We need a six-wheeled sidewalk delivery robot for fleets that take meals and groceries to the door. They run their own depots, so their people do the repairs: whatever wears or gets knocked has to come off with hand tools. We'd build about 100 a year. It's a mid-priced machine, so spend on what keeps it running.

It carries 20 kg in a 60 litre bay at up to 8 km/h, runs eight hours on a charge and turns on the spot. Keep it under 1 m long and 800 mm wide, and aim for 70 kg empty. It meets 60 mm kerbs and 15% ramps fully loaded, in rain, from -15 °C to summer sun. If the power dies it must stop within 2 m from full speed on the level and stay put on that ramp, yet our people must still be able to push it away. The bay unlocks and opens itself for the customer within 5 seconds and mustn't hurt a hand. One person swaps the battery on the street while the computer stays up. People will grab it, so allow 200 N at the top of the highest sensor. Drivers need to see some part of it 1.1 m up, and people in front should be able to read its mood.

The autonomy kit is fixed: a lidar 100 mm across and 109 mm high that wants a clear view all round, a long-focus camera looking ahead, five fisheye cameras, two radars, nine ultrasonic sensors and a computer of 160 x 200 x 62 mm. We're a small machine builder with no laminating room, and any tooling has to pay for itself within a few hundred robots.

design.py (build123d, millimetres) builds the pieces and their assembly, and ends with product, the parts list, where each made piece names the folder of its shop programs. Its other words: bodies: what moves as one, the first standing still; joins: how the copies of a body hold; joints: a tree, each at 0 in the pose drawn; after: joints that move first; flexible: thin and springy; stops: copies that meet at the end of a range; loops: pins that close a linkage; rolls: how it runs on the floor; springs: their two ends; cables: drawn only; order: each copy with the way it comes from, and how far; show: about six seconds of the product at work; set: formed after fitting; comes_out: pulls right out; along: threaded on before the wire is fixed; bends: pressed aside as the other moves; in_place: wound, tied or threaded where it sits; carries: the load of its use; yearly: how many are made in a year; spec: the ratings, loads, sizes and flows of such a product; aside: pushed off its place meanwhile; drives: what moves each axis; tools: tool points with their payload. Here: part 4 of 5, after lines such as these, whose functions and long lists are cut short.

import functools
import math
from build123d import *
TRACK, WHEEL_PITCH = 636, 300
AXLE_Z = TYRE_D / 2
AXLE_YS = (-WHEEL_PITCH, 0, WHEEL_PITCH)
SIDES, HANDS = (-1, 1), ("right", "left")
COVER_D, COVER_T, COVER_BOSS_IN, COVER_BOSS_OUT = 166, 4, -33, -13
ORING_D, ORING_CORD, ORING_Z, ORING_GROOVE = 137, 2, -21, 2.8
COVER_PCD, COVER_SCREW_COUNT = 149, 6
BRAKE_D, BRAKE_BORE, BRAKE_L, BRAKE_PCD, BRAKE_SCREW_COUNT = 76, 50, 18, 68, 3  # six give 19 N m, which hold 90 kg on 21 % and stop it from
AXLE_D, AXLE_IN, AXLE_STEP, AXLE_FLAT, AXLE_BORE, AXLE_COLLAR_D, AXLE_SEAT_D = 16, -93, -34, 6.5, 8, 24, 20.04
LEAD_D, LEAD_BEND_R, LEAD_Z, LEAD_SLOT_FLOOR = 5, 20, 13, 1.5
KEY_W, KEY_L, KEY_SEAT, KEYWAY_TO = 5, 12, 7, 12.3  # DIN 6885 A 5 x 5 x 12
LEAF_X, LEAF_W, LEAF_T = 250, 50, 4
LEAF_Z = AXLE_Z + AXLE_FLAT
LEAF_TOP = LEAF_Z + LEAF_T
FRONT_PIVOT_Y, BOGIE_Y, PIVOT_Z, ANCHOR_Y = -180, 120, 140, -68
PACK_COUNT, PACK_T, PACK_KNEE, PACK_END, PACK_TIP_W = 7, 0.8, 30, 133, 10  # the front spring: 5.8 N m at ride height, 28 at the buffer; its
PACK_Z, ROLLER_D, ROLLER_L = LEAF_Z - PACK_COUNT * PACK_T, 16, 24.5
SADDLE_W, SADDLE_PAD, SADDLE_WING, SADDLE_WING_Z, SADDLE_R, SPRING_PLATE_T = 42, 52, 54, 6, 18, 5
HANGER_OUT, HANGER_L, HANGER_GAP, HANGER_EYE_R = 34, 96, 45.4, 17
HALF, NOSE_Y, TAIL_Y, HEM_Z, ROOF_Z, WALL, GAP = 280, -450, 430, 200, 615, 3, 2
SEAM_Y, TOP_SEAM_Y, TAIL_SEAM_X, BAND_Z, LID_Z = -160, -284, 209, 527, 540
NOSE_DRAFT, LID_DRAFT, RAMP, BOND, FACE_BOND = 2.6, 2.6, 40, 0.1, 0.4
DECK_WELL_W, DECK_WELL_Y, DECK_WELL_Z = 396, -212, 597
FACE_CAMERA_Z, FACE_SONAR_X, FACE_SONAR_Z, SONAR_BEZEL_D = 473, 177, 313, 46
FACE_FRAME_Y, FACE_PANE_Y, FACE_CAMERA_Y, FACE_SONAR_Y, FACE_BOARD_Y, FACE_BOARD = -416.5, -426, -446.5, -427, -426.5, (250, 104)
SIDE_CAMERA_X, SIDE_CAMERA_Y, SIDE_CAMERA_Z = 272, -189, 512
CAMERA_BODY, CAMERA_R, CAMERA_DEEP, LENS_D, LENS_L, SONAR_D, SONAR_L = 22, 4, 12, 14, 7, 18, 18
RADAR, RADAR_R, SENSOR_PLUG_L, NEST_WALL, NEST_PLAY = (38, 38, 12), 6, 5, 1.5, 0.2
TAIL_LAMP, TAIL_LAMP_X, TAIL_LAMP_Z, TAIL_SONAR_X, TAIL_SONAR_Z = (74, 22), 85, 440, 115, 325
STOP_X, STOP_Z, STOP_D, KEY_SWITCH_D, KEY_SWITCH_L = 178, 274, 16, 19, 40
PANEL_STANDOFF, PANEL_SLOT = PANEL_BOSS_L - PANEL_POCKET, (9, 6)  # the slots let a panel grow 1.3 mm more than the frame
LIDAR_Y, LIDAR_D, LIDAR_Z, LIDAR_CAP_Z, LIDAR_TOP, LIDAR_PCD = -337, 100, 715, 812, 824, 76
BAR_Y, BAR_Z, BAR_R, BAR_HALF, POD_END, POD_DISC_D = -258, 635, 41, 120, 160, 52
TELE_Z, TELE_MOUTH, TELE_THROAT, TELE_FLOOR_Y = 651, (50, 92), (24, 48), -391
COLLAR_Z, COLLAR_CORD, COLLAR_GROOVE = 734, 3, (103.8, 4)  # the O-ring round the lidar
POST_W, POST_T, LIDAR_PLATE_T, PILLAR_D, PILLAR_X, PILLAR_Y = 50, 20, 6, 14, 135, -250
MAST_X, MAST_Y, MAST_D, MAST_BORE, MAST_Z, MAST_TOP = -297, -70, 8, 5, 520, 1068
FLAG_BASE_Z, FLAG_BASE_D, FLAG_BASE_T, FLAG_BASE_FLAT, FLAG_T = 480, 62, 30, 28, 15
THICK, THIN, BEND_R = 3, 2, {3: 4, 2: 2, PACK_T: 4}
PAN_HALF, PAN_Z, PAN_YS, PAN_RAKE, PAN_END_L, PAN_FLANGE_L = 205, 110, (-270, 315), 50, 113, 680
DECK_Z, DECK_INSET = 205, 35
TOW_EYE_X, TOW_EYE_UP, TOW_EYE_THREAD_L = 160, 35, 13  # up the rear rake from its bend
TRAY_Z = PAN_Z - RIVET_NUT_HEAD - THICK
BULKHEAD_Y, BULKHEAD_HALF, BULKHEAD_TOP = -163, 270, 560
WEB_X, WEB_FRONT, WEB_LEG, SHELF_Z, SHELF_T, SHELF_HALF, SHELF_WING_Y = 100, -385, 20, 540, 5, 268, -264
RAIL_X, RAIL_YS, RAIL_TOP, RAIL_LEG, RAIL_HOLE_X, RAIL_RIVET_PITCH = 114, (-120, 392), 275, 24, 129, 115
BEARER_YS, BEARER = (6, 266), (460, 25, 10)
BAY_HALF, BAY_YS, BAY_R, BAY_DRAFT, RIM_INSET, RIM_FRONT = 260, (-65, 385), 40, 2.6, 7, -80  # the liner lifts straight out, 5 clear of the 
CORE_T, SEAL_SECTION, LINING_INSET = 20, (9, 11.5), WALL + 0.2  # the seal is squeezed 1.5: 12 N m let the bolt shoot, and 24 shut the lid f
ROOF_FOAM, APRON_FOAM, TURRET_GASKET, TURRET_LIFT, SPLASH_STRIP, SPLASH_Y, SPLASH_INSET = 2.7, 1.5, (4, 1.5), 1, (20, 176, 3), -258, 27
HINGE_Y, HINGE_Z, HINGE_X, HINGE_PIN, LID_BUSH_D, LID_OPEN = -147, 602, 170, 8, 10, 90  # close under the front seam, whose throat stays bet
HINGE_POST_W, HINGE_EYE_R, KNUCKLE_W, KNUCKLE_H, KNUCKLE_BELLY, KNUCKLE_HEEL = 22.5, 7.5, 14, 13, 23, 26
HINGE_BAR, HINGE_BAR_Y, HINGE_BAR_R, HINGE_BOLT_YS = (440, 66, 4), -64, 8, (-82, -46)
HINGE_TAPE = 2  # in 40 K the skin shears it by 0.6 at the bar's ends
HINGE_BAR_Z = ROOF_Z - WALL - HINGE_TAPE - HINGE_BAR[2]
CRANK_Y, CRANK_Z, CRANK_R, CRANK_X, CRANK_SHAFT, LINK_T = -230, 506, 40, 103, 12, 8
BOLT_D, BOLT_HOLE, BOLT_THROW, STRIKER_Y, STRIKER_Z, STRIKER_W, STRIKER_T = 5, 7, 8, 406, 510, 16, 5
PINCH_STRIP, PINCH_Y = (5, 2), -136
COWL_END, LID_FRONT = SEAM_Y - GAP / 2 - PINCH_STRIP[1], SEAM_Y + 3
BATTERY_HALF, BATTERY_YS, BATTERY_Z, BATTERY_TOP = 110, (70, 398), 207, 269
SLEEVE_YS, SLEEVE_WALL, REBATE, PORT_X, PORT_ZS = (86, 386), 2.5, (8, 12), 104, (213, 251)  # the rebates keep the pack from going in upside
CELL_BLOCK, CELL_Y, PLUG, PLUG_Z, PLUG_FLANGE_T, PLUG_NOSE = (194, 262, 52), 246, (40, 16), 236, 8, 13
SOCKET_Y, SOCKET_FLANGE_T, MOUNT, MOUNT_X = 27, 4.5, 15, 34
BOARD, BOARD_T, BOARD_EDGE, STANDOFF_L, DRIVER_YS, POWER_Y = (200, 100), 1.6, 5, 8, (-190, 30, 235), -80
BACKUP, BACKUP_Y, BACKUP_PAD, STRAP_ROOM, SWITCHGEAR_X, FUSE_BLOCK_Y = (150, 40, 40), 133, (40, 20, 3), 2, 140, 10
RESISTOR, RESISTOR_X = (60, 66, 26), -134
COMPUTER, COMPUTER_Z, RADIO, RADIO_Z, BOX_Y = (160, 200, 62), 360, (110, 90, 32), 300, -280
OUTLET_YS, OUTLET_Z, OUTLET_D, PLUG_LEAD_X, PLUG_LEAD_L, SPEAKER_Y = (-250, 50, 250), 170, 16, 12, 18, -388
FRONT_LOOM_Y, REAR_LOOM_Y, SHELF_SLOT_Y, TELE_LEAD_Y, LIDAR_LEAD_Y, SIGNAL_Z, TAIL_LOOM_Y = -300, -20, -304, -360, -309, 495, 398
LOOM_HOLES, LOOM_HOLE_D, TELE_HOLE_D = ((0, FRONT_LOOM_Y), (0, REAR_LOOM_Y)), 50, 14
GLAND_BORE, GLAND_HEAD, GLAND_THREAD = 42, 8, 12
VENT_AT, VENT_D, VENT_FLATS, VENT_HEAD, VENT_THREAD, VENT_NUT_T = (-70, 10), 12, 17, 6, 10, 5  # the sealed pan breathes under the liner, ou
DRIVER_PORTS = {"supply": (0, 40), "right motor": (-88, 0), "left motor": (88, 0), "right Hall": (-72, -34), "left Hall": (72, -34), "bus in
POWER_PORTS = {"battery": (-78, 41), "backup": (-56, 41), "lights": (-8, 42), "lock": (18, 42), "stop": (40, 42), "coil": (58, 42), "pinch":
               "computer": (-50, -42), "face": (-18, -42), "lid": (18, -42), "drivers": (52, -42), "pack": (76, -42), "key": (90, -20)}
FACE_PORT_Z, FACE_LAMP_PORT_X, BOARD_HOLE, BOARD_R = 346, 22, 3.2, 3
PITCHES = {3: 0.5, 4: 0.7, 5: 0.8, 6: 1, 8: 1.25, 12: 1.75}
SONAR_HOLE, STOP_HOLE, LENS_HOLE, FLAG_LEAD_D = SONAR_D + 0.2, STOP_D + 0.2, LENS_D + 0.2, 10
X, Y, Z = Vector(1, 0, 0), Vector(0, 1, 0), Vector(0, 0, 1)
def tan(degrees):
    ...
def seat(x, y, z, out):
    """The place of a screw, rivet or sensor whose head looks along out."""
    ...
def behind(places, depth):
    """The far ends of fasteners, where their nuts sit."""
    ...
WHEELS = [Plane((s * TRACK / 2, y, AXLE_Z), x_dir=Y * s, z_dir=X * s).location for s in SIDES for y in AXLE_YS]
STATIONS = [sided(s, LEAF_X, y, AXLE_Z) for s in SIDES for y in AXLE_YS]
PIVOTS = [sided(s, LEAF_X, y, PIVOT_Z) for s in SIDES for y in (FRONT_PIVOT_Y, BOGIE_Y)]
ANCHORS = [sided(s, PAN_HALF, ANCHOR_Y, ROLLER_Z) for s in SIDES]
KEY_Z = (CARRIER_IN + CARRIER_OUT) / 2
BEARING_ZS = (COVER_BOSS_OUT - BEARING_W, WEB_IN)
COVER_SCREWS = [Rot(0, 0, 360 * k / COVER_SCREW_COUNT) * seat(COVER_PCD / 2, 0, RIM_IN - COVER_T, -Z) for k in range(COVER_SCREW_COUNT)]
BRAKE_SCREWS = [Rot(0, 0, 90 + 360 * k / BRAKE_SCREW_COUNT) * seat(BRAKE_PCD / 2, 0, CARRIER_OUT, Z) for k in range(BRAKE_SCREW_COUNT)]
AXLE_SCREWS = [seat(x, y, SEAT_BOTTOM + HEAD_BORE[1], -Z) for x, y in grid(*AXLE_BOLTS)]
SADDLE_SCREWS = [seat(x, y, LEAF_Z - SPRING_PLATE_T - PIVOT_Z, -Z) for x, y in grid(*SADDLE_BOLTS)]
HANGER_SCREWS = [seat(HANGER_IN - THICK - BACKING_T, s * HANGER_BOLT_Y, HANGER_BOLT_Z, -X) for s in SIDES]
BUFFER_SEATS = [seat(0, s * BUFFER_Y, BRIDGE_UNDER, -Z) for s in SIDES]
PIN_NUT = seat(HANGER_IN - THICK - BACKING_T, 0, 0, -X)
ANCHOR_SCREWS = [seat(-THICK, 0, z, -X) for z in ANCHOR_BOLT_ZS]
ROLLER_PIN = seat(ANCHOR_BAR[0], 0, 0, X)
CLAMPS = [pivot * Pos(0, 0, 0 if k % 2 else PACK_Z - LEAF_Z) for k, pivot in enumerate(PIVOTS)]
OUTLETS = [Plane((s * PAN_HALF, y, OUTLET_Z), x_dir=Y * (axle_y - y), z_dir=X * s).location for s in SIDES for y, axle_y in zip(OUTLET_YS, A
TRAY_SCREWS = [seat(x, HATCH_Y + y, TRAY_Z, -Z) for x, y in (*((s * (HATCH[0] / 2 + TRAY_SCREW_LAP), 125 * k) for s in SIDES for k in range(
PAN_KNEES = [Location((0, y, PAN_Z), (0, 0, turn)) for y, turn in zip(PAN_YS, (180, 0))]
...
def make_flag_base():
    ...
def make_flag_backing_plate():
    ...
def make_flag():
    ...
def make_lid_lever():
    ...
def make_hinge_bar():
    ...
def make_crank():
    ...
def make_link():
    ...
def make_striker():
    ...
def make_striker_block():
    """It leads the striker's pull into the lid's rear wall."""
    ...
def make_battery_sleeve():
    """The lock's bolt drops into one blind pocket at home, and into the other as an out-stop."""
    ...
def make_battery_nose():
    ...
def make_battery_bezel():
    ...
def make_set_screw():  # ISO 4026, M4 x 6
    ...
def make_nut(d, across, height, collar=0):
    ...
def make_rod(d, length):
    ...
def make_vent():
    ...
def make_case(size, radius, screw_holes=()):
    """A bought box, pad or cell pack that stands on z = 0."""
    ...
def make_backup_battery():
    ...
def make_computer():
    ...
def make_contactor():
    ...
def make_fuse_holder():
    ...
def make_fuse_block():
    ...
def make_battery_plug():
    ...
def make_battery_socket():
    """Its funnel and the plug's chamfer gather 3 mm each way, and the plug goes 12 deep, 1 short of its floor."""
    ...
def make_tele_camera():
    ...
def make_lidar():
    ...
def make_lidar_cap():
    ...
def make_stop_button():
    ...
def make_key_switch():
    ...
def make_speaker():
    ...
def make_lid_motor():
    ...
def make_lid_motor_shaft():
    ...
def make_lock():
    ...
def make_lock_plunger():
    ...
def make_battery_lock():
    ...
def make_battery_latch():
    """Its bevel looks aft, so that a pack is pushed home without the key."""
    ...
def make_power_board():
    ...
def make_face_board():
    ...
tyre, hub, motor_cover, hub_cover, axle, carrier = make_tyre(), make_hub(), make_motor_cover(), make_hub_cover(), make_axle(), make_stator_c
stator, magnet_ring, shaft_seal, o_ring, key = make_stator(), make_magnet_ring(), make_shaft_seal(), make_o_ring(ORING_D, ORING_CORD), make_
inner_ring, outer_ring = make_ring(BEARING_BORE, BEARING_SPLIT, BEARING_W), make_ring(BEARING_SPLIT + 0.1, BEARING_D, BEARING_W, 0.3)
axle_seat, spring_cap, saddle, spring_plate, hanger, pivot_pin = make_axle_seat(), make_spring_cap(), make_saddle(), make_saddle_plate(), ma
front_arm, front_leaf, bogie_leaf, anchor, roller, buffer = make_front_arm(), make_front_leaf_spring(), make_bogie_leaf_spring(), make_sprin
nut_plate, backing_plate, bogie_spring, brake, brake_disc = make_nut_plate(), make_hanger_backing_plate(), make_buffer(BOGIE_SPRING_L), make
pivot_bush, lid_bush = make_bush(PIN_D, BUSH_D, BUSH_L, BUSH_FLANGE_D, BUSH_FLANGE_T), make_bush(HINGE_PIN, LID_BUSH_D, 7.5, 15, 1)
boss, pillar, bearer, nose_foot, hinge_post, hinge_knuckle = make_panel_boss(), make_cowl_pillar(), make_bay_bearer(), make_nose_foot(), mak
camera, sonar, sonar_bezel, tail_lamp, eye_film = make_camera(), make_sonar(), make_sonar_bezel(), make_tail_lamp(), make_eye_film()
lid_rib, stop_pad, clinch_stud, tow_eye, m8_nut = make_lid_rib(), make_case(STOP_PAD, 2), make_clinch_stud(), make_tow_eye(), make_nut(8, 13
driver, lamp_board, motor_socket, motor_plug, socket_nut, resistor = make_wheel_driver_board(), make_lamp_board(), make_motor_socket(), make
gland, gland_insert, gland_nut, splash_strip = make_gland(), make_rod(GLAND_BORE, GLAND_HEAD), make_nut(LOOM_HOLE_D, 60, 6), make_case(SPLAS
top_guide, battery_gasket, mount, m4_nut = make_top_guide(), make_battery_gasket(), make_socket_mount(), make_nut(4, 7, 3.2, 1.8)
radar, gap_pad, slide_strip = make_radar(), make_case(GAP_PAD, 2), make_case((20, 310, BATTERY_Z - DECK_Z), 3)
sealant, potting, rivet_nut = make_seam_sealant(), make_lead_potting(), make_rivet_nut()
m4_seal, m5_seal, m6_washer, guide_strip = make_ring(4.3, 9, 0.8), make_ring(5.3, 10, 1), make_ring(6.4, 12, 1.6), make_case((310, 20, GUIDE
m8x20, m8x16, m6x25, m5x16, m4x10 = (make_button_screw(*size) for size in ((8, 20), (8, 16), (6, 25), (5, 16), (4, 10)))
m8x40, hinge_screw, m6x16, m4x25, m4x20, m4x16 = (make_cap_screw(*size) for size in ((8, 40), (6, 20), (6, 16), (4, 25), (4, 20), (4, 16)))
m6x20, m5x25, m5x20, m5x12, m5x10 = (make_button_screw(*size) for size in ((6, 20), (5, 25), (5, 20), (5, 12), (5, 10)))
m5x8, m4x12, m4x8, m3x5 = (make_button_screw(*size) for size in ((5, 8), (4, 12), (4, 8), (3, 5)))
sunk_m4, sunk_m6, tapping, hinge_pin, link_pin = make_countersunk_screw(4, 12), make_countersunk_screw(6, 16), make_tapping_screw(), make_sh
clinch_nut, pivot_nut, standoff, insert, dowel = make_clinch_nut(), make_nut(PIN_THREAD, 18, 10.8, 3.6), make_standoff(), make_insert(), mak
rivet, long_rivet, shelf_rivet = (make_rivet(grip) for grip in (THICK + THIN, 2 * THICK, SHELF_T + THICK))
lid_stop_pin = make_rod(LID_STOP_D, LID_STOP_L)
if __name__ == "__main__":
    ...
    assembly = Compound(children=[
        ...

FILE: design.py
        *[place * clinch_nut for place in behind(DECK_SCREWS, 2 * THICK) + behind(LINER_SCREWS, WALL + BEARER[2] + THIN) + behind(RAIL_SCREWS, 2 * THIN) + behind(FRAME_SCREWS, THIN + THICK) + behind(CORNER_SCREWS, 2 * THIN)],  # Clinch nut
        *[place * standoff for place in STANDOFFS],  # Standoff
        *[place * motor_socket for place in OUTLETS],  # Motor socket
        *[place * motor_plug for place in OUTLETS],  # Motor plug
        *[place * socket_nut for place in behind(OUTLETS, THICK)],  # Socket nut
        *[place * rivet_nut for place in behind(TRAY_SCREWS, THICK)],  # Rivet nut
        Location() * make_service_tray(),  # Service tray-1
        Pos(0, 0, TRAY_Z + THICK) * make_tray_gasket(),  # Tray gasket-1
        *[place * m5x16 for place in TRAY_SCREWS],  # Tray screw
        *[place * sealant for place in PAN_KNEES],  # Seam sealant
        *[place * tow_eye for place in TOW_EYES],  # Tow eye
        *[place * m8_nut for place in behind(TOW_EYES, THICK)],  # Tow eye nut

        *[wheel * axle for wheel in WHEELS],  # Axle
        *[wheel * potting for wheel in WHEELS],  # Lead potting
        *[wheel * Pos(0, KEY_SEAT, KEY_Z) * key for wheel in WHEELS],  # Parallel key
        *[wheel * carrier for wheel in WHEELS],  # Stator carrier
        *[wheel * stator for wheel in WHEELS],  # Wheel stator
        *[wheel * magnet_ring for wheel in WHEELS],  # Wheel rotor
        *[wheel * brake for wheel in WHEELS],  # Wheel brake
        *[wheel * brake_disc for wheel in WHEELS],  # Brake disc
        *[wheel * screw * m4x20 for wheel in WHEELS for screw in BRAKE_SCREWS],  # Brake screw
        *[wheel * hub for wheel in WHEELS],  # Hub
        *[wheel * motor_cover for wheel in WHEELS],  # Motor cover
        *[wheel * Pos(0, 0, z) * inner_ring for wheel in WHEELS for z in BEARING_ZS],  # Bearing inner ring
        *[wheel * Pos(0, 0, z) * outer_ring for wheel in WHEELS for z in BEARING_ZS],  # Bearing outer ring
        *[wheel * Pos(0, 0, COVER_BOSS_IN) * shaft_seal for wheel in WHEELS],  # Shaft seal
        *[wheel * Pos(0, 0, ORING_Z) * o_ring for wheel in WHEELS],  # O-ring
        *[wheel * screw * m4x12 for wheel in WHEELS for screw in COVER_SCREWS],  # Motor cover screw
        *[wheel * tyre for wheel in WHEELS],  # Tyre
        *[wheel * hub_cover for wheel in WHEELS],  # Hub cover

        *[station * axle_seat for station in STATIONS],  # Axle seat
        *[station * spring_cap for station in STATIONS[:2] + STATIONS[3:5]],  # Spring cap
        *[station * Pos(0, 0, LEAF_TOP - AXLE_Z) * nut_plate for station in STATIONS[2::3]],  # Nut plate
        *[station * screw * m8x40 for station in STATIONS for screw in AXLE_SCREWS],  # Axle screw
        *[Pos(s * LEAF_X, FRONT_PIVOT_Y, LEAF_Z) * front_arm for s in SIDES],  # Front arm
        *[Pos(s * LEAF_X, FRONT_PIVOT_Y, PACK_Z + k * PACK_T) * front_leaf for s in SIDES for k in range(PACK_COUNT)],  # Front leaf spring
        *[Pos(s * LEAF_X, BOGIE_Y, LEAF_Z) * bogie_leaf for s in SIDES],  # Bogie leaf spring
        *[pivot * saddle for pivot in PIVOTS],  # Saddle
        *[clamp * Pos(0, 0, LEAF_Z - SPRING_PLATE_T - PIVOT_Z) * spring_plate for clamp in CLAMPS],  # Saddle plate
        *[clamp * screw * m6x25 for clamp in CLAMPS[::2] for screw in SADDLE_SCREWS],  # Arm screw
        *[clamp * screw * m6x20 for clamp in CLAMPS[1::2] for screw in SADDLE_SCREWS],  # Bogie screw
        *[pivot * seat(s * SADDLE_W / 2, 0, 0, X * s) * pivot_bush for pivot in PIVOTS for s in SIDES],  # Pivot bush
        *[pivot * hanger for pivot in PIVOTS],  # Hanger
        *[pivot * backing_plate for pivot in PIVOTS],  # Hanger backing plate
        *[pivot * screw * m8x20 for pivot in PIVOTS for screw in HANGER_SCREWS],  # Hanger screw
        *[pivot * seat(HANGER_OUT, 0, 0, X) * pivot_pin for pivot in PIVOTS],  # Pivot pin
        *[pivot * PIN_NUT * pivot_nut for pivot in PIVOTS],  # Pivot nut
        *[pivot * place * buffer for pivot in PIVOTS[::2] for place in BUFFER_SEATS],  # Buffer
        *[pivot * place * bogie_spring for pivot in PIVOTS[1::2] for place in BUFFER_SEATS],  # Bogie buffer
        *[place * anchor for place in ANCHORS],  # Spring anchor
        *[place * screw * m8x16 for place in ANCHORS for screw in ANCHOR_SCREWS],  # Anchor screw
        *[place * ROLLER_PIN * Pos(0, 0, 0.25) * roller for place in ANCHORS],  # Spring roller
        *[place * ROLLER_PIN * hinge_pin for place in ANCHORS],  # Roller pin

        *[place * gap_pad for place in GAP_PADS],  # Thermal pad
        *[Pos(0, y, TRAY_Z + STANDOFF_L) * driver for y in DRIVER_YS],  # Wheel driver board
        Pos(0, POWER_Y, TRAY_Z + STANDOFF_L) * make_power_board(),  # Power board-1
        *[place * Pos(0, 0, STANDOFF_L + BOARD_T) * m3x5 for place in STANDOFFS],  # Board screw
        CONTACTOR * make_contactor(),  # Contactor-1
        MAIN_FUSE * make_fuse_holder(),  # Main fuse-1
        FUSE_BLOCK * make_fuse_block(),  # Fuse block-1
        *[place * resistor for place in RESISTORS],  # Brake resistor
        *[place * m4_seal for place in SWITCHGEAR_SCREWS],  # Tray washer
        *[place * Pos(0, 0, 0.8) * m4x10 for place in SWITCHGEAR_SCREWS],  # Switchgear screw
        Pos(0, BACKUP_Y, TRAY_Z + THICK) * make_backup_battery(),  # Backup battery-1
        Pos(0, BACKUP_Y, TRAY_Z + THICK + BACKUP[2]) * make_case(BACKUP_PAD, 2),  # Backup pad-1
        Location() * make_backup_strap(),  # Backup strap-1
        *[place * clinch_stud for place in STRAP_STUDS],  # Strap stud
        *[place * m4_nut for place in STRAP_NUTS],  # Strap nut

        Location() * make_deck(),  # Deck-1
        *[place * m5x10 for place in DECK_SCREWS],  # Deck screw
        *[place * gland for place in GLANDS],  # Loom gland
        *[place * gland_insert for place in GLANDS],  # Gland insert
        *[place * gland_nut for place in behind(GLANDS, THICK)],  # Gland nut
        VENT * make_vent(),  # Pressure vent-1
        behind([VENT], THICK)[0] * make_nut(VENT_D, VENT_FLATS, VENT_NUT_T),  # Vent nut-1
        *[place * splash_strip for place in SPLASH_STRIPS],  # Splash strip
        Pos(0, SPEAKER_Y, DECK_Z) * make_speaker(),  # Speaker-1
        Location() * make_right_rail(),  # Right rail-1
        Location() * make_left_rail(),  # Left rail-1
        *[Pos(s * 85, sum(BATTERY_YS) / 2, DECK_Z) * slide_strip for s in SIDES],  # Slide strip
        *[seat(s * RAIL_X, sum(BATTERY_YS) / 2, BATTERY_Z + 13, -X * s) * guide_strip for s in SIDES],  # Guide strip
        *[place * top_guide for place in TOP_GUIDES],  # Top guide
        *[place * m4x12 for place in TOP_GUIDE_SCREWS],  # Guide screw
        Location() * make_socket_bracket(),  # Socket bracket-1
        Location() * make_battery_stop(),  # Battery stop-1
        *[place * m5x12 for place in BATTERY_STOP_SCREWS],  # Battery stop screw
        *[place * stop_pad for place in STOP_PADS],  # Battery stop pad
        Location() * make_bulkhead(),  # Bulkhead-1
        Location() * make_gutter(),  # Gutter-1
        Location() * make_right_web(),  # Right web-1
        Location() * make_left_web(),  # Left web-1
        Location() * make_turret_shelf(),  # Turret shelf-1
        Pos(0, TELE_LEAD_Y, SHELF_Z) * make_bush(10, TELE_HOLE_D, 9, 20, 2),  # Shelf grommet-1
        Location() * make_right_frame(),  # Right frame-1
        Location() * make_left_frame(),  # Left frame-1
        Location() * make_rear_frame(),  # Rear frame-1
        *[place * rivet for place in DECK_RIVETS],  # Deck rivet
        *[place * long_rivet for place in BULKHEAD_RIVETS],  # Bulkhead rivet
        *[place * long_rivet for place in WEB_BACK_RIVETS + WEB_FOOT_RIVETS],  # Web rivet
        *[place * shelf_rivet for place in GUTTER_RIVETS],  # Gutter rivet
        *[place * shelf_rivet for place in SHELF_RIVETS],  # Shelf rivet
        *[place * m5x8 for place in FRAME_SCREWS],  # Frame screw
        *[place * m5x8 for place in CORNER_SCREWS],  # Corner screw
        *[place * m5x8 for place in RAIL_SCREWS],  # Rail screw
        *[Pos(0, y, RAIL_TOP) * bearer for y in BEARER_YS],  # Bay bearer
        COMPUTER_AT * make_computer(),  # Computer-1
        *[COMPUTER_AT * hole * Pos(0, 0, THICK) * m4x10 for hole in COMPUTER_HOLES],  # Computer screw
        RADIO_AT * make_case(RADIO, 6, RADIO_HOLES),  # Navigation unit-1
        *[RADIO_AT * hole * Pos(0, 0, THICK) * m4x10 for hole in RADIO_HOLES],  # Navigation screw
        Pos(0, -205, SHELF_Z) * make_case((90, 50, 16), 20),  # Antenna-1

        Location() * make_battery_sleeve(),  # Battery sleeve-1
        Pos(0, CELL_Y, BATTERY_Z + SLEEVE_WALL) * make_case(CELL_BLOCK, 10),  # Cell pack-1
        *[Location((0, y, 0), (0, 0, turn)) * battery_gasket for y, turn in ((0, 0), (sum(SLEEVE_YS), 180))],  # Battery gasket
        Location() * make_battery_nose(),  # Battery nose-1
        *[place * m4x16 for place in BATTERY_SCREWS],  # Battery screw
        Location() * make_battery_bezel(),  # Battery bezel-1
        *[place * mount for place in MOUNTS],  # Socket mount
        *[place * m4_nut for place in behind(MOUNTS, THIN)],  # Mount nut
        SOCKET_AT * make_battery_socket(),  # Battery socket-1
        *[place * Pos(0, 0, MOUNT + SOCKET_FLANGE_T) * m4x8 for place in MOUNTS],  # Socket screw
        PLUG_AT * make_battery_plug(),  # Battery plug-1
        *[place * m4x8 for place in PLUG_SCREWS],  # Plug screw
        LATCH * make_battery_lock(),  # Battery lock-1
        LATCH * make_battery_latch(),  # Battery latch-1
        LID_LOCK * make_lock(),  # Lock solenoid-1
        LID_LOCK * seat(20, 0, BOLT_Z, -X) * make_lock_plunger(),  # Lock plunger-1
        *[place * m4x8 for place in LOCK_SCREWS],  # Lock screw

        Location() * make_right_panel(),  # Right panel-1
        Location() * make_left_panel(),  # Left panel-1
        Location() * make_tail_panel(),  # Tail panel-1
        *[place * boss for place in BOSS_SEATS],  # Panel boss
        *[place * m5_seal for place in SIDE_SCREWS + REAR_SCREWS],  # Panel washer
        *[place * Pos(0, 0, 1) * m5x12 for place in SIDE_SCREWS + REAR_SCREWS],  # Panel screw
        *[place * tail_lamp for place in TAIL_LAMPS],  # Tail lamp
        *[place * m4_seal for place in behind(TAIL_LAMP_HOLES, WALL + BOND)],  # Tail lamp washer
        *[place * m4_nut for place in behind(TAIL_LAMP_HOLES, WALL + BOND + 0.8)],  # Tail lamp nut
        STOP_BUTTON * make_stop_button(),  # Stop button-1
        behind([STOP_BUTTON], WALL + BOND)[0] * make_nut(STOP_D, 19, 4),  # Stop button nut-1
        KEY_SWITCH * make_key_switch(),  # Key switch-1
        behind([KEY_SWITCH], WALL + BOND)[0] * make_nut(KEY_SWITCH_D, 22, 3),  # Key switch nut-1
        Location() * make_light_band(),  # Light band-1
        Location() * make_pinch_strip(),  # Pinch strip-1
        Location() * make_cargo_liner(),  # Cargo liner-1
        *[place * m5_seal for place in LINER_SCREWS],  # Liner washer
        *[place * Pos(0, 0, 1) * m5x20 for place in LINER_SCREWS],  # Liner screw
        Pos(0, 0, BAND_Z + WALL) * make_lid_seal(),  # Lid seal-1

        Location() * make_lid(),  # Lid-1
        Pos(0, 0, ROOF_Z - WALL - CORE_T) * make_lid_core(),  # Lid core-1
        Location() * make_lid_lining(),  # Lid lining-1
        Location() * make_striker(),  # Striker-1
        Location() * make_striker_block(),  # Striker block-1
        *[place * Pos(0, 0, -STRIKER_T - WALL) * insert for place in STRIKER_SCREWS],  # Striker insert
        *[place * m5x16 for place in STRIKER_SCREWS],  # Striker screw
        Location() * make_hinge_bar(),  # Hinge bar-1
        Pos(0, HINGE_BAR_Y, HINGE_BAR_Z + HINGE_BAR[2]) * make_case((*HINGE_BAR[:2], HINGE_TAPE), HINGE_BAR_R),  # Hinge tape-1
        *[place * lid_rib for place in RIBS],  # Lid rib
        *[place * screw * sunk_m4 for place in RIBS for screw in RIB_SCREWS],  # Rib screw
        *[place * m5_seal for place in LINING_SCREWS],  # Lining washer
        *[place * Pos(0, 0, 1) * m5x12 for place in LINING_SCREWS],  # Lining screw
        *[place * hinge_knuckle for place in KNUCKLES[:2]],  # Hinge knuckle
        KNUCKLES[2] * make_lid_lever(),  # Lid lever-1
        *[place * screw * sunk_m4 for place in KNUCKLES for screw in KNUCKLE_SCREWS],  # Knuckle screw
        *[place * hinge_post for place in HINGE_POSTS],  # Hinge post
        *[place * lid_stop_pin for place in LID_STOP_PINS],  # Lid stop pin
        *[place * m6_washer for place in HINGE_SCREWS],  # Hinge washer
        *[place * Pos(0, 0, 1.6) * hinge_screw for place in HINGE_SCREWS],  # Hinge screw
        *[place * seat(s * HINGE_POST_W / 2, 0, 0, X * s) * lid_bush for s in SIDES for place in HINGE_POSTS],  # Hinge bush
        *[seat(s * (KNUCKLE_X + KNUCKLE_W / 2), HINGE_Y, HINGE_Z, X * s) * hinge_pin for s in SIDES],  # Hinge pin
        LID_MOTOR * make_lid_motor(),  # Lid motor-1
        LID_MOTOR * make_lid_motor_shaft(),  # Lid motor shaft-1
        *[LID_MOTOR * hole * Pos(0, 0, THICK) * m4x10 for hole in LID_MOTOR_HOLES],  # Lid motor screw
        seat(CRANK_X, CRANK_Y, CRANK_Z, X) * make_crank(),  # Crank-1
        seat(CRANK_X, CRANK_Y, CRANK_Z, X) * CRANK_SET_SCREW * Pos(0, 0, -0.5) * make_set_screw(),  # Crank set screw-1
        LINK * make_link(),  # Link-1
        *[LINK * seat(u, 0, 0, -Z) * lid_bush for u in (0, LINK_L)],  # Link bush
        *[seat(LINK_X, y, z - CRANK_R, X) * link_pin for y, z in ((CRANK_Y, CRANK_Z), (HINGE_Y, HINGE_Z))],  # Link pin

        Location() * make_nose(),  # Nose-1
        *[place * nose_foot for place in FEET],  # Nose foot
        Location() * make_right_camera_panel(),  # Right camera panel-1
        Location() * make_left_camera_panel(),  # Left camera panel-1
        *[place * Pos(0, 0, -grip) * insert for places, grip in ((NOSE_SCREWS[:2], THICK), (NOSE_SCREWS[2:], SHELF_T), (FLAG_SCREWS, THIN + PANEL_STANDOFF + WALL)) for place in places],  # Threaded insert
        *[place * m5_seal for place in NOSE_SCREWS],  # Nose washer
        *[place * Pos(0, 0, 1) * m5x12 for place in NOSE_SCREWS],  # Nose screw
        Location() * make_roof_seal(),  # Roof seal-1
        Location() * make_right_lamp_lens(),  # Right lamp lens-1
        Location() * make_left_lamp_lens(),  # Left lamp lens-1
        *[place * lamp_board for place in LAMP_BOARDS],  # Lamp board
        *[place * tapping for place in LAMP_SCREWS],  # Lamp screw
        Location() * make_face_frame(),  # Face frame-1
        Location() * make_glazing_tape(),  # Glazing tape-1
        Location() * make_face_window(),  # Face window-1
        Location() * make_eye_grid(),  # Eye grid-1
        *[place * eye_film for place in EYES],  # Eye film
        FACE_BOARD_AT * make_face_board(),  # Face board-1
        *[place * tapping for place in FACE_BOARD_SCREWS],  # Face board screw
        Location() * make_camera_bezel(),  # Camera bezel-1
        *[Location((0, 0, FACE_SONAR_Z), (0, turn, 0)) * Pos(0, 0, -FACE_SONAR_Z) * sonar_bezel for turn in (180, 0)],  # Sonar bezel
        *[place * camera for place in (FACE_CAMERA, *SIDE_CAMERAS, TAIL_CAMERA, HOOD_CAMERA)],  # Fisheye camera
        *[place * sonar for place in FACE_SONARS + TAIL_SONARS + PAN_SONARS],  # Ultrasonic sensor

        Location() * make_turret_post(),  # Turret post-1
        *[place * dowel for place in behind(POST_DOWELS, 0)],  # Post dowel
        *[place * m6x16 for place in POST_SCREWS],  # Post screw
        Location() * make_lidar_plate(),  # Lidar plate-1
        *[place * sunk_m6 for place in PLATE_SCREWS],  # Lidar plate screw
        Pos(0, LIDAR_Y, LIDAR_Z) * make_lidar(),  # Lidar-1
        Pos(0, LIDAR_Y, LIDAR_CAP_Z) * make_lidar_cap(),  # Lidar cap-1
        *[place * m4x12 for place in LIDAR_SCREWS],  # Lidar screw
        TELE * make_tele_camera(),  # Long-focus camera-1
        *[place * m4x25 for place in TELE_SCREWS],  # Camera screw
        *[Pos(s * PILLAR_X, PILLAR_Y, SHELF_Z) * pillar for s in SIDES],  # Cowl pillar
        *[place * m5x12 for place in PILLAR_SCREWS],  # Pillar screw
        Location() * make_cowl(),  # Cowl-1
        Location() * make_corner_pinch_strip(),  # Corner pinch strip-1
        Pos(0, 0, DECK_WELL_Z + TURRET_LIFT - TURRET_GASKET[1]) * make_turret_gasket(),  # Turret gasket-1
        Location() * make_turret_base(),  # Turret base-1
        *[place * m5x16 for place in TURRET_SCREWS],  # Turret screw
        *[seat(s * BAR_HALF, BAR_Y, BAR_Z, X * s) * radar for s in SIDES],  # Radar
        Location() * make_right_pod(),  # Right pod-1
        Location() * make_left_pod(),  # Left pod-1
        Location() * make_turret_hood(),  # Turret hood-1
        Pos(0, LIDAR_Y, COLLAR_Z) * make_o_ring(LIDAR_D - 1, COLLAR_CORD),  # Lidar seal-1
        *[place * tapping for place in POD_SCREWS + HOOD_SCREWS],  # Turret cover screw

        Location() * make_flag_backing_plate(),  # Flag backing plate-1
        Location() * make_flag_base(),  # Flag base-1
        *[place * m5x25 for place in FLAG_SCREWS],  # Flag screw
        FLAG_LEAD * make_bush(7, FLAG_LEAD_D, 8, 14, 1.5),  # Flag grommet-1
        Pos(MAST_X, MAST_Y, MAST_Z) * make_ring(MAST_BORE, MAST_D, MAST_TOP - MAST_Z),  # Mast-1
        Pos(MAST_X, MAST_Y, MAST_TOP) * make_rod(6, 100),  # Flag lamp-1

        Pos(MAST_X, MAST_Y, MAST_TOP) * make_flag(),  # Flag-1
    ])


# The product


def made(material, finish, *names):
    return {name: {"folder": name.lower().replace(" ", "_"), "material": material, "finish": finish} for name in names}


def standard(size, *names, finish="stainless steel"):
    return {name: {"bought": size, "finish": finish} for name in names}


def unit(what, material, finish, grams, threads=()):
    return {"bought": what, "material": material, "finish": finish, "grams": grams, **({"threads": threads} if threads else {})}


def m4_holes(places, depth=8):
    return [{"male": False, "d": 4, "pitch": PITCHES[4], "from": list(place.position), "to": list((place * Pos(0, 0, -depth)).position)} for place in places]


def stud(d, pitch, z0, z1, male=True):
    return [{"male": male, "d": d, "pitch": pitch, "from": [0, 0, z0], "to": [0, 0, z1]}]


def some(name, count=1, batch=0):
    """The names of one batch of copies."""
    return [f"{name}-{batch * count + k + 1}" for k in range(count)]


def one(name, k=0):
    return f"{name}-{k + 1}"


def kit(k, counts):
    return [copy for name, count in counts.items() for copy in some(name, count, k)]


def put(copies, way=None, travel=60):
    step = {"put": [copies] if isinstance(copies, str) else copies}
    return step if way is None else {**step, "from": list(way), "travel": travel}


def group(name, *steps):
    return {"group": name, "steps": list(steps)}


def joined(how, to, *copies):
    return [[copy, to, how] for copy in copies]


WHEEL_NAMES = [f"{place} {hand} wheel" for hand in HANDS for place in ("front", "middle", "rear")]
ARM_NAMES = [name for hand in HANDS for name in (f"front {hand} arm", f"{hand} bogie")]
ARM_WHEELS = ((0,), (1, 2), (3,), (4, 5))
ARM_LEAVES = ("Front arm-1", "Bogie leaf spring-1", "Front arm-2", "Bogie leaf spring-2")
ARM_PACKS = [[] if k % 2 else some("Front leaf spring", PACK_COUNT, k // 2) for k in range(4)]
ARM_SCREWS = [some("Bogie screw" if k % 2 else "Arm screw", 4, k // 2) for k in range(4)]
AXLE_CLAMPS = [copy for k in range(2) for copy in (*some("Spring cap", 2, k), one("Nut plate", k))]
ARM_BUFFERS = [some("Bogie buffer" if k % 2 else "Buffer", 2, k // 2) for k in range(4)]
TURNING = {"Hub": 1, "Wheel rotor": 1, "Brake disc": 1, "Motor cover": 1, "Bearing outer ring": 2, "Shaft seal": 1, "O-ring": 1, "Motor cover screw": COVER_SCREW_COUNT, "Tyre": 1, "Hub cover": 1}
STANDING = {"Axle": 1, "Lead potting": 1, "Parallel key": 1, "Stator carrier": 1, "Wheel stator": 1, "Wheel brake": 1, "Brake screw": BRAKE_SCREW_COUNT, "Bearing inner ring": 2, "Axle seat": 1, "Axle screw": 4}
ROCKING = {"Saddle": 1, "Saddle plate": 1, "Pivot bush": 2}
WHEEL_MOTOR = "frameless outer-rotor brushless motor 140 x 24, bore 82, 36 V 150 W, 5 N m, 18 N m peak at 14 A, 20 poles, Hall sensors and thermistor"
WHEEL_BRAKE = "thin hollow-shaft spring-applied brake 76 x 18, 3.2 N m, released by 12 V 17 W for 0.2 s and held off by 1.4 W"
LID_GEARMOTOR = "sealed worm gear motor IP65, 12 V 4 rpm, 18 N m, 25 W, slip clutch, keyed shaft 12 mm, Hall encoder and two end switches"
SLAM_LOCK = "keyed slam lock, stroke 8, with a sprung and bevelled 8 mm bolt and a weather shutter"
LOOM_GLAND = "split multi-cable gland M50 x 1.5, IP66, with slit rubber inserts"
SOLENOID = "solenoid bolt 12 V 6 W, 8 N, stroke 8, spring-shot, with a switch each for bolt and striker"
MOTOR_CONNECTOR = "sealed motor connector IP67, 3 + 8 poles, 60 V 15 A: M16 panel socket and keyed angled bayonet plug, whose crimp contacts unlatch to pass the bearing"
LIDAR = "64-beam spinning lidar, 100 x 109, 12 V 10 W, Ethernet"
BLIND_RIVET = {**unit("closed-end blind rivet 4.8 x 11, ISO 15973, grip 4 to 6", "aluminium", "aluminium", 1.2), "set": True}
SHOULDER_SCREW = unit("shoulder screw 8 x 25, M6, ISO 7379, stainless", "stainless steel", "stainless steel", 17, stud(6, 1, 0, -11))
LID_BUSH = unit("flanged plain bush 8 x 10 x 7.5, flange 15, plastic", "PA6", "dark grey plastic", 0.5)


def wheel_steps(k):
    out = X * SIDES[k // 3]
    bearings = [[one("Bearing inner ring", 2 * k + n), one("Bearing outer ring", 2 * k + n)] for n in (0, 1)]
    return [
        group(f"stator {k + 1}", put(one("Axle", k)), put(one("Parallel key", k), Z), put(one("Stator carrier", k), out), put(one("Wheel stator", k), out),
              put([one("Wheel brake", k), one("Brake disc", k)], -out, 100), put(some("Brake screw", BRAKE_SCREW_COUNT, k), out),
              {**put(one("Lead potting", k)), "in_place": "poured"}),
        group(f"cover {k + 1}", put(one("Motor cover", k)), put(bearings[0], out), put(one("Shaft seal", k), -out), put(one("O-ring", k), out)),
        group(WHEEL_NAMES[k], put(one("Hub", k)), put(bearings[1], -out), put(one("Wheel rotor", k), -out), put(f"@stator {k + 1}", -out, 80), put(f"@cover {k + 1}", -out, 100),
              put(some("Motor cover screw", COVER_SCREW_COUNT, k), -out, 20), put(one("Tyre", k), out, 80), put(one("Hub cover", k), out)),
    ]


def arm_steps(k):
    out = X * SIDES[k // 2]
    wheels = [step for n in ARM_WHEELS[k] for step in (put(AXLE_CLAMPS[n], Z), put("@" + WHEEL_NAMES[n], -Z, 200), put(one("Axle seat", n), -Z), put(some("Axle screw", 4, n), -Z))]
    return [
        group(ARM_NAMES[k], put(one("Saddle", k)), put(one("Pivot bush", 2 * k), -out), put(one("Pivot bush", 2 * k + 1), out), put(ARM_LEAVES[k], -Z),
              *(put(blade, -Z) for blade in ARM_PACKS[k][::-1]), put(one("Saddle plate", k), -Z), put(ARM_SCREWS[k], -Z), *wheels),
        put(one("Hanger backing plate", k), -out, 30), put(one("Hanger", k), out), put(some("Hanger screw", 2, k), -out, 30), put(ARM_BUFFERS[k], -Z),
        put("@" + ARM_NAMES[k], -Z, 150), put(one("Pivot pin", k), out, 180), put(one("Pivot nut", k), -out, 30),
        *(put(one(name, k // 2), out) for name in ("Spring roller", "Roller pin") if ARM_PACKS[k]),
    ]


def wheel_joins(k):
    return [
        *joined("press", one("Axle", k), one("Stator carrier", k)),
        *joined("glue", one("Stator carrier", k), one("Wheel stator", k)),
        *joined("press", one("Hub", k), one("Bearing outer ring", 2 * k + 1), one("Tyre", k)),
        *joined("press", one("Motor cover", k), one("Bearing outer ring", 2 * k), one("Shaft seal", k)),
        *joined("glue", one("Axle", k), one("Lead potting", k)),
        *joined("glue", one("Hub", k), one("Wheel rotor", k)),
        *joined("snap", one("Hub", k), one("Hub cover", k)),
    ]


def cable(d, *corners, body="chassis", finish="black rubber", radius=None):
    """A cable along straight runs, rounded at each corner."""
    points = [Vector(corner) for corner in corners]
    ways = [(b - a).normalized() for a, b in zip(points, points[1:])]
    through = [(points[0], ways[0])]
    for k in range(1, len(ways)):
        room = [(points[k] - points[n]).length * (0.95 if n in (0, len(ways)) else 0.48) for n in (k - 1, k + 1)]
        run = min(max((radius or 5 * d) * tan(ways[k - 1].get_angle(ways[k]) / 2), d), *room)
        through += [(points[k] - ways[k - 1] * run, ways[k - 1]), (points[k] + ways[k] * run, ways[k])]
    return {"d": d, "finish": finish, "through": [[body, list(at), list(way)] for at, way in (*through, (points[-1], ways[-1]))]}


def port(board_y, at, height, aside=0):
    """A plug on a board in the pan, and the corner above it."""
    return [(at[0] + aside, board_y + at[1], z) for z in (TRAY_Z + STANDOFF_L + BOARD_T, height)]


def power_port(name, height, aside=0):
    return port(POWER_Y, POWER_PORTS[name], height, aside)


def computer_port(k, rise, aside=0):
    return [(aside - WEB_X - 22, BOX_Y + 22 * (k - 2.5), z) for z in (COMPUTER_Z + COMPUTER[1] / 2 + 5, SIGNAL_Z + rise)]


def riser(x, y, low, high):
    return [(x, y, low), (x, y, high)]


def tail(place, depth, run=20, aside=0):
    """The corner behind a sensor, and its lead's root."""
    return [(place * Pos(aside, 0, -depth - k)).position for k in (run, 0)]


def motor_lead(k):
    """From the winding through the axle, and over a loop for the wheel's travel to its plug."""
    s, y, plug = SIDES[k // 3], AXLE_YS[k % 3], Plane(OUTLETS[k] * Pos(PLUG_LEAD_L, 0, PLUG_LEAD_X))
    winding, mouth, away = TRACK / 2 + LEAD_Z, TRACK / 2 + AXLE_IN - 15, plug.x_dir.Y
    lead = cable(LEAD_D, (s * winding, y, AXLE_Z - 36), (s * winding, y, AXLE_Z), (s * mouth, y, AXLE_Z), (s * mouth, y, AXLE_Z + 17), body=ARM_NAMES[k // 3 * 2 + bool(k % 3)], radius=LEAD_BEND_R)
    loop = [["chassis", [s * (mouth + 2), y + away * 28, OUTLET_Z - 4], [0, 0, 1]], ["chassis", [s * (mouth + 4), y + away * 8, OUTLET_Z + 16], [0, -away, 0]], ["chassis", list(plug.origin), [0, -away, 0]]]
    return {**lead, "through": lead["through"] + loop}


def socket_leads(k):
    """Phases, and the cores of sensors and brake, from a motor's socket to its driver, with a bight that lets the tray drop."""
    s, y, board_y = SIDES[k // 3], OUTLET_YS[k % 3], DRIVER_YS[k % 3]
    way = [(s * (PAN_HALF - 14), y, OUTLET_Z), (s * 150, y, OUTLET_Z), (s * 130, board_y - 70, OUTLET_Z), (s * 85, board_y - 70, OUTLET_Z)]
    return [cable(d, *way, *port(board_y, DRIVER_PORTS[f"{HANDS[k // 3]} {name}"], OUTLET_Z)[::-1]) for d, name in ((5, "motor"), (3, "Hall"))]


def bight(x, z):
    """Slack under the rear gland, which lets the tray drop."""
    return [(x + aside, REAR_LOOM_Y + 120, z) for aside in (0, math.copysign(45, x))]


def supply_leads():
    socket, fuse, stud_top, high = SOCKET_AT.position.Y - 14, TRAY_Z + THICK + 30, TRAY_Z + THICK + 60, DECK_Z - 9
    cells, red = CELL_Y - CELL_BLOCK[1] / 2, {"finish": "red rubber"}

    def terminal(x, y, height):
        return riser(SWITCHGEAR_X + x, FUSE_BLOCK_Y + y, fuse, height)

    def resistor_lead(board_y, side):
        """From a brake resistor into the side of its screw terminal."""
        height = 154 - 2 * side
        x, y, z = port(board_y, DRIVER_PORTS["resistor"], height, 2.5 * side)[0]
        return cable(3, *riser(RESISTOR_X + side * 18, board_y, TRAY_Z + THICK + RESISTOR[2], height), *riser(x, y - 22, height, z + 4.5), (x, y, z + 4.5))

    return [
        *(cable(d, (x, cells, PLUG_Z), (x, BATTERY_YS[0] + 14, PLUG_Z), body="battery", **colour) for d, x, colour in ((6, -10, red), (4, 0, {}), (6, 10, {}))),
        cable(6, (-10, socket, PLUG_Z), *riser(-10, REAR_LOOM_Y + 10, PLUG_Z, 175), *bight(-10, 175), *riser(-SWITCHGEAR_X, POWER_Y + 18, 175, fuse), **red),
        cable(6, (10, socket, PLUG_Z), *riser(10, REAR_LOOM_Y + 10, PLUG_Z, 175), *bight(10, 175), *terminal(-14, 18, 175)[::-1]),
        cable(4, (0, socket, PLUG_Z), *riser(0, REAR_LOOM_Y + 12, PLUG_Z, 170), *bight(1, 170), *power_port("pack", 170)[::-1]),
        cable(6, *riser(-SWITCHGEAR_X, POWER_Y - 18, fuse, high), *riser(SWITCHGEAR_X, POWER_Y - 10, high, stud_top), **red),
        *(cable(6, *riser(SWITCHGEAR_X + 1, POWER_Y + y, stud_top, high), *terminal(x, -18, high)[::-1], **red) for x, y in ((14, -10), (2, 10))),
        *(cable(4, *terminal(x, 9 * k - 8, 180), *port(y, DRIVER_PORTS["supply"], 180, aside)[::-1], **colour) for k, y in enumerate(DRIVER_YS) for x, aside, colour in ((2, 3.6, red), (-14, -3.6, {}))),
        *(cable(3, *terminal(x, y, 165), *power_port("battery", 165, aside)[::-1], **colour) for x, y, aside, colour in ((14, 10, 2.5, red), (-14, -18, -2.5, {}))),
        *(resistor_lead(y, s) for y in DRIVER_YS for s in SIDES),
        cable(4, (-40, BACKUP_Y - BACKUP[1] / 2, 140), (-40, BACKUP_Y - 50, 140), (-40, BACKUP_Y - 80, 158), *power_port("backup", 158)[::-1]),
        cable(4, *power_port("drivers", 155), *port(DRIVER_YS[0], DRIVER_PORTS["bus out"], 155)[::-1]),
        *(cable(4, *port(a, DRIVER_PORTS["bus in"], 168), (-24, (a + b) / 2 - 20, 168), *port(b, DRIVER_PORTS["bus out"], 168)[::-1]) for a, b in zip(DRIVER_YS, DRIVER_YS[1:])),
    ]


def aft(name, x, y, z, lane, aside=0):
    """From the power board up through the rear gland, and out through a rail's window to a lane on the deck."""
    return [*power_port(name, 160, aside), *bight(x, 160 + abs(y))[::-1], *riser(x, REAR_LOOM_Y + y, 172, z), (lane, REAR_LOOM_Y + y, z)]


def forward(name, x, y, z):
    """From the power board, round a bight that lets the tray drop, and up through the front gland."""
    side = math.copysign(110, POWER_PORTS[name][0]) + x
    return [*power_port(name, 165), *((side, v, 165) for v in (POWER_Y - 50, FRONT_LOOM_Y + 40)), *riser(x, FRONT_LOOM_Y + y, 165, z)]


def past_gutter(x, low, high):
    """Up between the gutter and the liner's corner, and forward of the liner's rim."""
    return [*riser(x, BAY_YS[0] - 4, low, BAND_Z - 30), *riser(x, RIM_FRONT - 5, BAND_Z - 15, high)]


def service_loop(start, end, low):
    """A bight in a lead to the nose, which is drawn 380 off before its plugs are pulled."""
    return [start, *((*tuple(corner)[:2], low) for corner in (start, end)), end]


def deck_loop(side):
    """The same slack for a lead from the front gland: it lies on the deck between the webs."""
    return [(side * x, y, DECK_Z + z) for x, y, z in ((30, FRONT_LOOM_Y - 8, 30), (30, BULKHEAD_Y - 15, 12), (68, BULKHEAD_Y - 15, 12), (68, WEB_FRONT - 10, 12))]


def body_leads():
    strip = LID_Z - GAP
    return [
        cable(5, *forward("computer", -8, 4, SIGNAL_Z - 12), *computer_port(4, -12)[::-1]),
        cable(4, *forward("lid", 8, 4, 320), *riser(WEB_X - THICK - 21, CRANK_Y + 10, 320, CRANK_Z - 142)),
        cable(2, *aft("pinch", 5, -4, PLUG_Z, 240), *past_gutter(240, PLUG_Z, strip), (HALF - 5.5, RIM_FRONT - 5, strip)),
        *(cable(1.5, *((s * (HALF - x), y, z) for x, y, z in ((5.5, PINCH_Y + 1, strip), (14, PINCH_Y + 1, strip), (14, SEAM_Y, LID_Z + 3), (WALL, COWL_END + 1, LID_Z + 3)))) for s in SIDES),
        cable(3, *aft("lock", 5, -9, 242, 195), *riser(195, TAIL_LOOM_Y, 242, STRIKER_Z), (62, STRIKER_Y, STRIKER_Z)),
        *(cable(3, *aft(name, s * 10, 1, 230, s * (STOP_X + 6)), (s * (STOP_X + 6), 300, 230), (s * STOP_X, 360, STOP_Z), (s * STOP_X, TAIL_Y - depth, STOP_Z))
          for s, name, depth in zip(SIDES, ("key", "stop"), (KEY_SWITCH_L, 30))),
        cable(3, *power_port("coil", 150), (SWITCHGEAR_X - 45, POWER_Y, 150), (SWITCHGEAR_X - 21, POWER_Y, 150)),
    ]


def lamp_leads():
    lamps = [tail(place, 12, 20, -3 * s) for s, place in zip(SIDES, TAIL_LAMPS)]
    return [
        cable(4, *forward("face", 0, -8, DECK_Z + 30), *deck_loop(-1), *((0, y, FACE_PORT_Z) for y in (WEB_FRONT, FACE_BOARD_Y))),
        *(cable(3, *((s * FACE_LAMP_PORT_X, y, FACE_PORT_Z) for y in (FACE_BOARD_Y, WEB_FRONT - 12)), (s * 150, WEB_FRONT - 12, FACE_PORT_Z), *tail(board, 0, 50)) for s, board in zip(SIDES, LAMP_BOARDS)),
        cable(3, *aft("lights", -9, -4, PLUG_Z, -195, -3), *riser(-195, TAIL_LOOM_Y, PLUG_Z, TAIL_LAMP_Z), *tail(TAIL_LAMPS[0], 12, 20, -3)),
        cable(3, *lamps[0][::-1], *lamps[1]),
        cable(3, *aft("lights", -6, -9, 242, -240), *past_gutter(-240, 242, BAND_Z + 5), (RIM_INSET - 1 - HALF, RIM_FRONT - 5, BAND_Z + 5)),
        cable(2, *aft("lights", -1, -11, 248, -250, 3), *riser(-250, MAST_Y, 248, FLAG_BASE_Z), *riser(MAST_X, MAST_Y, FLAG_BASE_Z, MAST_TOP)),
    ]


def sensor_leads():
    def chain(a, b, *way):
        return cable(3, *tail(a, SONAR_L, 15, 3)[::-1], *way, *tail(b, SONAR_L, 15, -3))

    radio = (WEB_X + RADIO[2] / 2, RADIO_Z + RADIO[1] / 2)
    right, left = (tail(place, CAMERA_DEEP, 30) for place in SIDE_CAMERAS)
    sonar = tail(FACE_SONARS[0], SONAR_L, 30, -3)
    return [
        cable(5, *computer_port(1, 0), *riser(0, LIDAR_LEAD_Y, SIGNAL_Z, LIDAR_Z)),
        *(cable(3, *computer_port(2, 9 - 3 * s, 3 * s), *riser(s * 20, SHELF_SLOT_Y, SIGNAL_Z + 9 - 3 * s, BAR_Z), (s * 20, BAR_Y, BAR_Z), (s * (BAR_HALF - SENSOR_PLUG_L), BAR_Y, BAR_Z)) for s in SIDES),
        cable(3, *computer_port(0, 10, -4), *riser(0, TELE_LEAD_Y, SIGNAL_Z + 10, TELE_Z - 15)),
        cable(3, *computer_port(0, 0), *service_loop((-75, -365, SIGNAL_Z), (-45, -382, FACE_CAMERA_Z), 285), *tail(FACE_CAMERA, CAMERA_DEEP)),
        cable(3, *computer_port(3, 0, -3), *riser(8, SHELF_SLOT_Y + 7, SIGNAL_Z, HOOD_CAMERA.position.Z), tail(HOOD_CAMERA, CAMERA_DEEP)[1]),
        cable(3, *computer_port(5, SIDE_CAMERA_Z - SIGNAL_Z, 3), *service_loop((-210, -235, SIDE_CAMERA_Z), right[0], 370), right[1]),
        cable(3, *computer_port(1, -14, 5), *service_loop((190, -320, SIGNAL_Z - 14), left[0], 420), left[1]),
        cable(3, *computer_port(5, 0, -3), *riser(-175, -200, SIGNAL_Z, 260), *riser(-156, TAIL_LOOM_Y - 4, 260, 400), *tail(TAIL_CAMERA, CAMERA_DEEP)),
        cable(4, *computer_port(3, -10, 3), (-60, BOX_Y + 11, SIGNAL_Z - 10), (20, -320, 440), *riser(radio[0], -320, 440, radio[1])),
        cable(3, (-8, -230, SHELF_Z + 12), *riser(-8, SHELF_SLOT_Y + 6, SHELF_Z + 12, 460), *riser(radio[0], -300, 460, radio[1])),
        cable(2, *computer_port(0, -10, 4), *riser(6, SPEAKER_Y, SIGNAL_Z - 10, DECK_Z + 14)),
        cable(3, *computer_port(4, 0, -5), *service_loop((-185, -215, SIGNAL_Z), sonar[0], DECK_Z + 15), sonar[1]),
        chain(*FACE_SONARS),
        chain(FACE_SONARS[1], PAN_SONARS[0], (120, WEB_FRONT - 12, 240), *deck_loop(1)[::-1], *riser(8, FRONT_LOOM_Y - 5, DECK_Z + 30, 186)),
        chain(*PAN_SONARS[:2], *((-s * LOOM_HOLE_D, FRONT_LOOM_Y + 40, 192) for s in SIDES)),
        chain(*PAN_SONARS[1:3], (-170, -260, 192), (-170, 300, 192)),
        chain(*PAN_SONARS[2:]),
        chain(PAN_SONARS[3], TAIL_SONARS[2], *riser(2, REAR_LOOM_Y + 2, 186, 250), (165, REAR_LOOM_Y + 2, 250), *riser(165, TAIL_LOOM_Y - 1, 250, TAIL_SONAR_Z)),
        chain(TAIL_SONARS[1], TAIL_SONARS[2]),
        chain(TAIL_SONARS[0], TAIL_SONARS[1]),
    ]


product = {
    "name": "Six-wheeled sidewalk delivery robot",
    "yearly": 100,
    "pieces": {
        **made("ASA", "#e9e9ee paint", "Nose", "Cowl", "Right panel", "Left panel", "Tail panel", "Lid"),
        **made("ABS", "grey plastic", "Cargo liner", "Lid lining"),
        **made("ASA", "black plastic", "Face frame"),
        **made("PC", "#191a21 clear", "Face window"),
        **made("foam", "grey foam", "Lid core"),
        **made("PA12", "#e9e9ee paint", "Turret base", "Turret hood", "Right pod", "Left pod", "Battery bezel"),
        **made("PA12", "#38393f plastic", "Right camera panel", "Left camera panel", "Camera bezel", "Sonar bezel", "Flag base", "Flag backing plate", "Nose foot", "Striker block"),
        **made("PA12", "black plastic", "Eye grid", "Battery nose"),
        **made("PETG", "#30313d plastic", "Right lamp lens", "Left lamp lens"),
        **made("PA12", "#dc4a35 plastic", "Flag"),
        **made("rubber NR", "black rubber", "Tyre"),
        **made("foam", "black foam", "Battery gasket"),
        **made("PP", "#1f1f24 plastic", "Hub cover"),
        **made("aluminium 6061-T6", "#1c1c1f anodised", "Hub", "Motor cover", "Axle seat", "Spring cap", "Saddle", "Hanger", "Spring anchor"),
        **made("aluminium 6061-T6", "aluminium", "Stator carrier", "Panel boss", "Cowl pillar", "Bay bearer", "Turret post", "Lidar plate", "Hinge post", "Hinge knuckle", "Lid lever", "Hinge bar", "Crank", "Link",
               "Turret shelf", "Hanger backing plate", "Striker", "Lid rib", "Battery stop"),
        **made("aluminium 6063-T6", "aluminium", "Battery sleeve"),
        **made("alloy steel 42CrMo4", "zinc steel", "Axle", "Nut plate"),
        **made("stainless steel 303", "stainless steel", "Pivot pin"),
        **made("stainless steel 304", "stainless steel", "Saddle plate"),
        **made("spring steel", "black paint", "Front arm", "Bogie leaf spring"),
        "Front leaf spring": {"folder": "front_leaf_spring", "material": "stainless spring steel 301", "finish": "stainless steel", "flexible": True},
        **made("acetal (POM)", "black plastic", "Spring roller", "Top guide"),
        **made("aluminium 5052-H32", "black paint", "Pan", "Deck", "Service tray"),
        **made("aluminium 5052-H32", "aluminium", "Bulkhead", "Right web", "Left web", "Right frame", "Left frame", "Rear frame", "Right rail", "Left rail",
               "Socket bracket", "Backup strap", "Gutter"),
        **made("FR4", "green", "Wheel driver board", "Power board", "Face board", "Lamp board"),
        # Every machine screw and shoulder screw has a locking patch, DIN 267-28, which its size leaves out
        **standard("ISO4762 M8x40", "Axle screw", finish="blackened stainless steel"),
        **standard("ISO4762 M6x20", "Hinge screw"),
        **standard("ISO4762 M6x16", "Post screw"),
        **standard("ISO4762 M4x25", "Camera screw"),
        **standard("ISO4762 M4x20", "Brake screw"),
        **standard("ISO4762 M4x16", "Battery screw"),
        **standard("ISO7380 M8x20", "Hanger screw"),
        **standard("ISO7380 M8x16", "Anchor screw"),
        **standard("ISO7380 M6x25", "Arm screw"),
        **standard("ISO7380 M6x20", "Bogie screw"),
        **standard("ISO7380 M5x25", "Flag screw"),
        **standard("ISO7380 M5x20", "Liner screw"),
        **standard("ISO7380 M5x16", "Turret screw", "Tray screw", "Striker screw"),
        **standard("ISO7380 M5x12", "Nose screw", "Pillar screw", "Panel screw", "Lining screw", "Battery stop screw"),
        **standard("ISO7380 M5x10", "Deck screw"),
        **standard("ISO7380 M5x8", "Frame screw", "Corner screw", "Rail screw"),
        **standard("ISO7380 M4x12", "Motor cover screw", "Lidar screw", "Guide screw"),
        **standard("ISO7380 M4x10", "Switchgear screw", "Computer screw", "Navigation screw", "Lid motor screw"),
        **standard("ISO7380 M4x8", "Socket screw", "Plug screw", "Lock screw"),
        **standard("ISO7380 M3x5", "Board screw"),
        **standard("ISO10642 M6x16", "Lidar plate screw"),
        **standard("ISO10642 M4x12", "Knuckle screw", "Rib screw"),
        **standard("ISO4026 M4x6", "Crank set screw"),
        **standard("TAPPING 2.9x9.5", "Lamp screw", "Face board screw", "Turret cover screw"),
        **standard("ISO7040 M12", "Pivot nut"),
        **standard("ISO7040 M8", "Tow eye nut"),
        **standard("ISO10511 M4", "Mount nut", "Strap nut", "Tail lamp nut"),
        **standard("STUD M4x12", "Strap stud"),
        **standard("ISO2338 4x12", "Post dowel"),
        **standard("ISO2338 8x30", "Lid stop pin"),
        **standard("CLINCH M5", "Clinch nut"),
        "Standoff": unit("blind clinch standoff M3, 8 long, for a 4.2 hole", "steel", "zinc steel", 0.7, stud(3, 0.5, STANDOFF_L, STANDOFF_L - 4, male=False)),
        **standard("INSERT M5x8", "Threaded insert", "Striker insert", finish="brass"),
        **standard("BEARING 6203", "Bearing inner ring", "Bearing outer ring", finish="steel"),
        **standard("ORING 137x2", "O-ring", finish="black rubber"),
        **standard("ORING 99x3", "Lidar seal", finish="black rubber"),
        **standard("NYLON M4", "Tray washer", "Tail lamp washer", finish="black plastic"),
        **standard("NYLON M5", "Liner washer", "Lining washer", "Panel washer", "Nose washer", finish="white plastic"),
        **standard("ISO7089 M6", "Hinge washer"),
        **{f"{name} rivet": BLIND_RIVET for name in ("Deck", "Bulkhead", "Web")},
        **{f"{name} rivet": {**BLIND_RIVET, "bought": "closed-end blind rivet 4.8 x 13, ISO 15973, grip 6.5 to 8"} for name in ("Shelf", "Gutter")},
        "Rivet nut": {**unit("closed-end blind rivet nut M5, flat head, sheet 0.5-3, steel", "steel", "zinc steel", 2.5, stud(5, 0.8, 5.5, 15, male=False)), "set": True},
        "Motor socket": unit(MOTOR_CONNECTOR, "PA6", "black plastic", 14, stud(OUTLET_D, 1.5, 0, -14)),
        "Motor plug": unit(MOTOR_CONNECTOR, "PA6", "black plastic", 16),
        "Socket nut": unit("lock nut M16 x 1.5", "PA6", "black plastic", 2, stud(OUTLET_D, 1.5, 0, 4, male=False)),
        "Tray gasket": unit("closed-cell EPDM foam tape 6 x 1.5, self-adhesive", "foam", "black foam", 4),
        "Roof seal": unit("closed-cell EPDM foam tape 3.5 wide, 2.7 and 1.5 thick, self-adhesive", "foam", "black foam", 1.5),
        "Turret gasket": unit("closed-cell EPDM foam tape 4 x 1.5, self-adhesive", "foam", "black foam", 0.8),
        "Backup pad": unit("closed-cell EPDM foam tape 20 x 3, self-adhesive", "foam", "black foam", 0.6),
        "Hinge tape": unit("double-sided acrylic foam tape 66 x 2, 440 long", "foam", "grey foam", 40),
        "Battery stop pad": unit("rubber pad 20 x 45 x 10, 70 Shore A, self-adhesive", "rubber NR", "black rubber", 10),
        "Tow eye": unit("eye bolt DIN580 M8, 140 kg, stainless A2", "stainless steel", "stainless steel", 47, stud(8, 1.25, 0, -TOW_EYE_THREAD_L)),
        "Splash strip": unit("rubber strip 20 x 3, self-adhesive", "rubber EPDM", "black rubber", 12),
        "Loom gland": unit(LOOM_GLAND, "PC", "grey plastic", 20, stud(LOOM_HOLE_D, 1.5, 0, -GLAND_THREAD)),
        "Gland insert": unit(LOOM_GLAND, "TPE", "black rubber", 10),
        "Gland nut": unit("split lock nut M50 x 1.5", "PC", "grey plastic", 8, stud(LOOM_HOLE_D, 1.5, 0, 6, male=False)),
        "Pressure vent": unit("screw-in membrane vent M12 x 1.5 with O-ring, IP67, 4 l/min at 7 kPa", "PA6", "black plastic", 2, stud(VENT_D, 1.5, 0, -VENT_THREAD)),
        "Vent nut": unit("lock nut M12 x 1.5", "PA6", "black plastic", 0.8, stud(VENT_D, 1.5, 0, VENT_NUT_T, male=False)),
        "Flag grommet": unit("flanged rubber sleeve grommet 10 x 7 x 8", "rubber EPDM", "black rubber", 0.5),
        "Shelf grommet": unit("flanged rubber sleeve grommet 14 x 10 x 9", "rubber EPDM", "black rubber", 2),
        "Seam sealant": unit("silicone seam sealant", "silicone", "black rubber", 45),
        "Lead potting": unit("silicone potting compound", "silicone", "black rubber", 4),
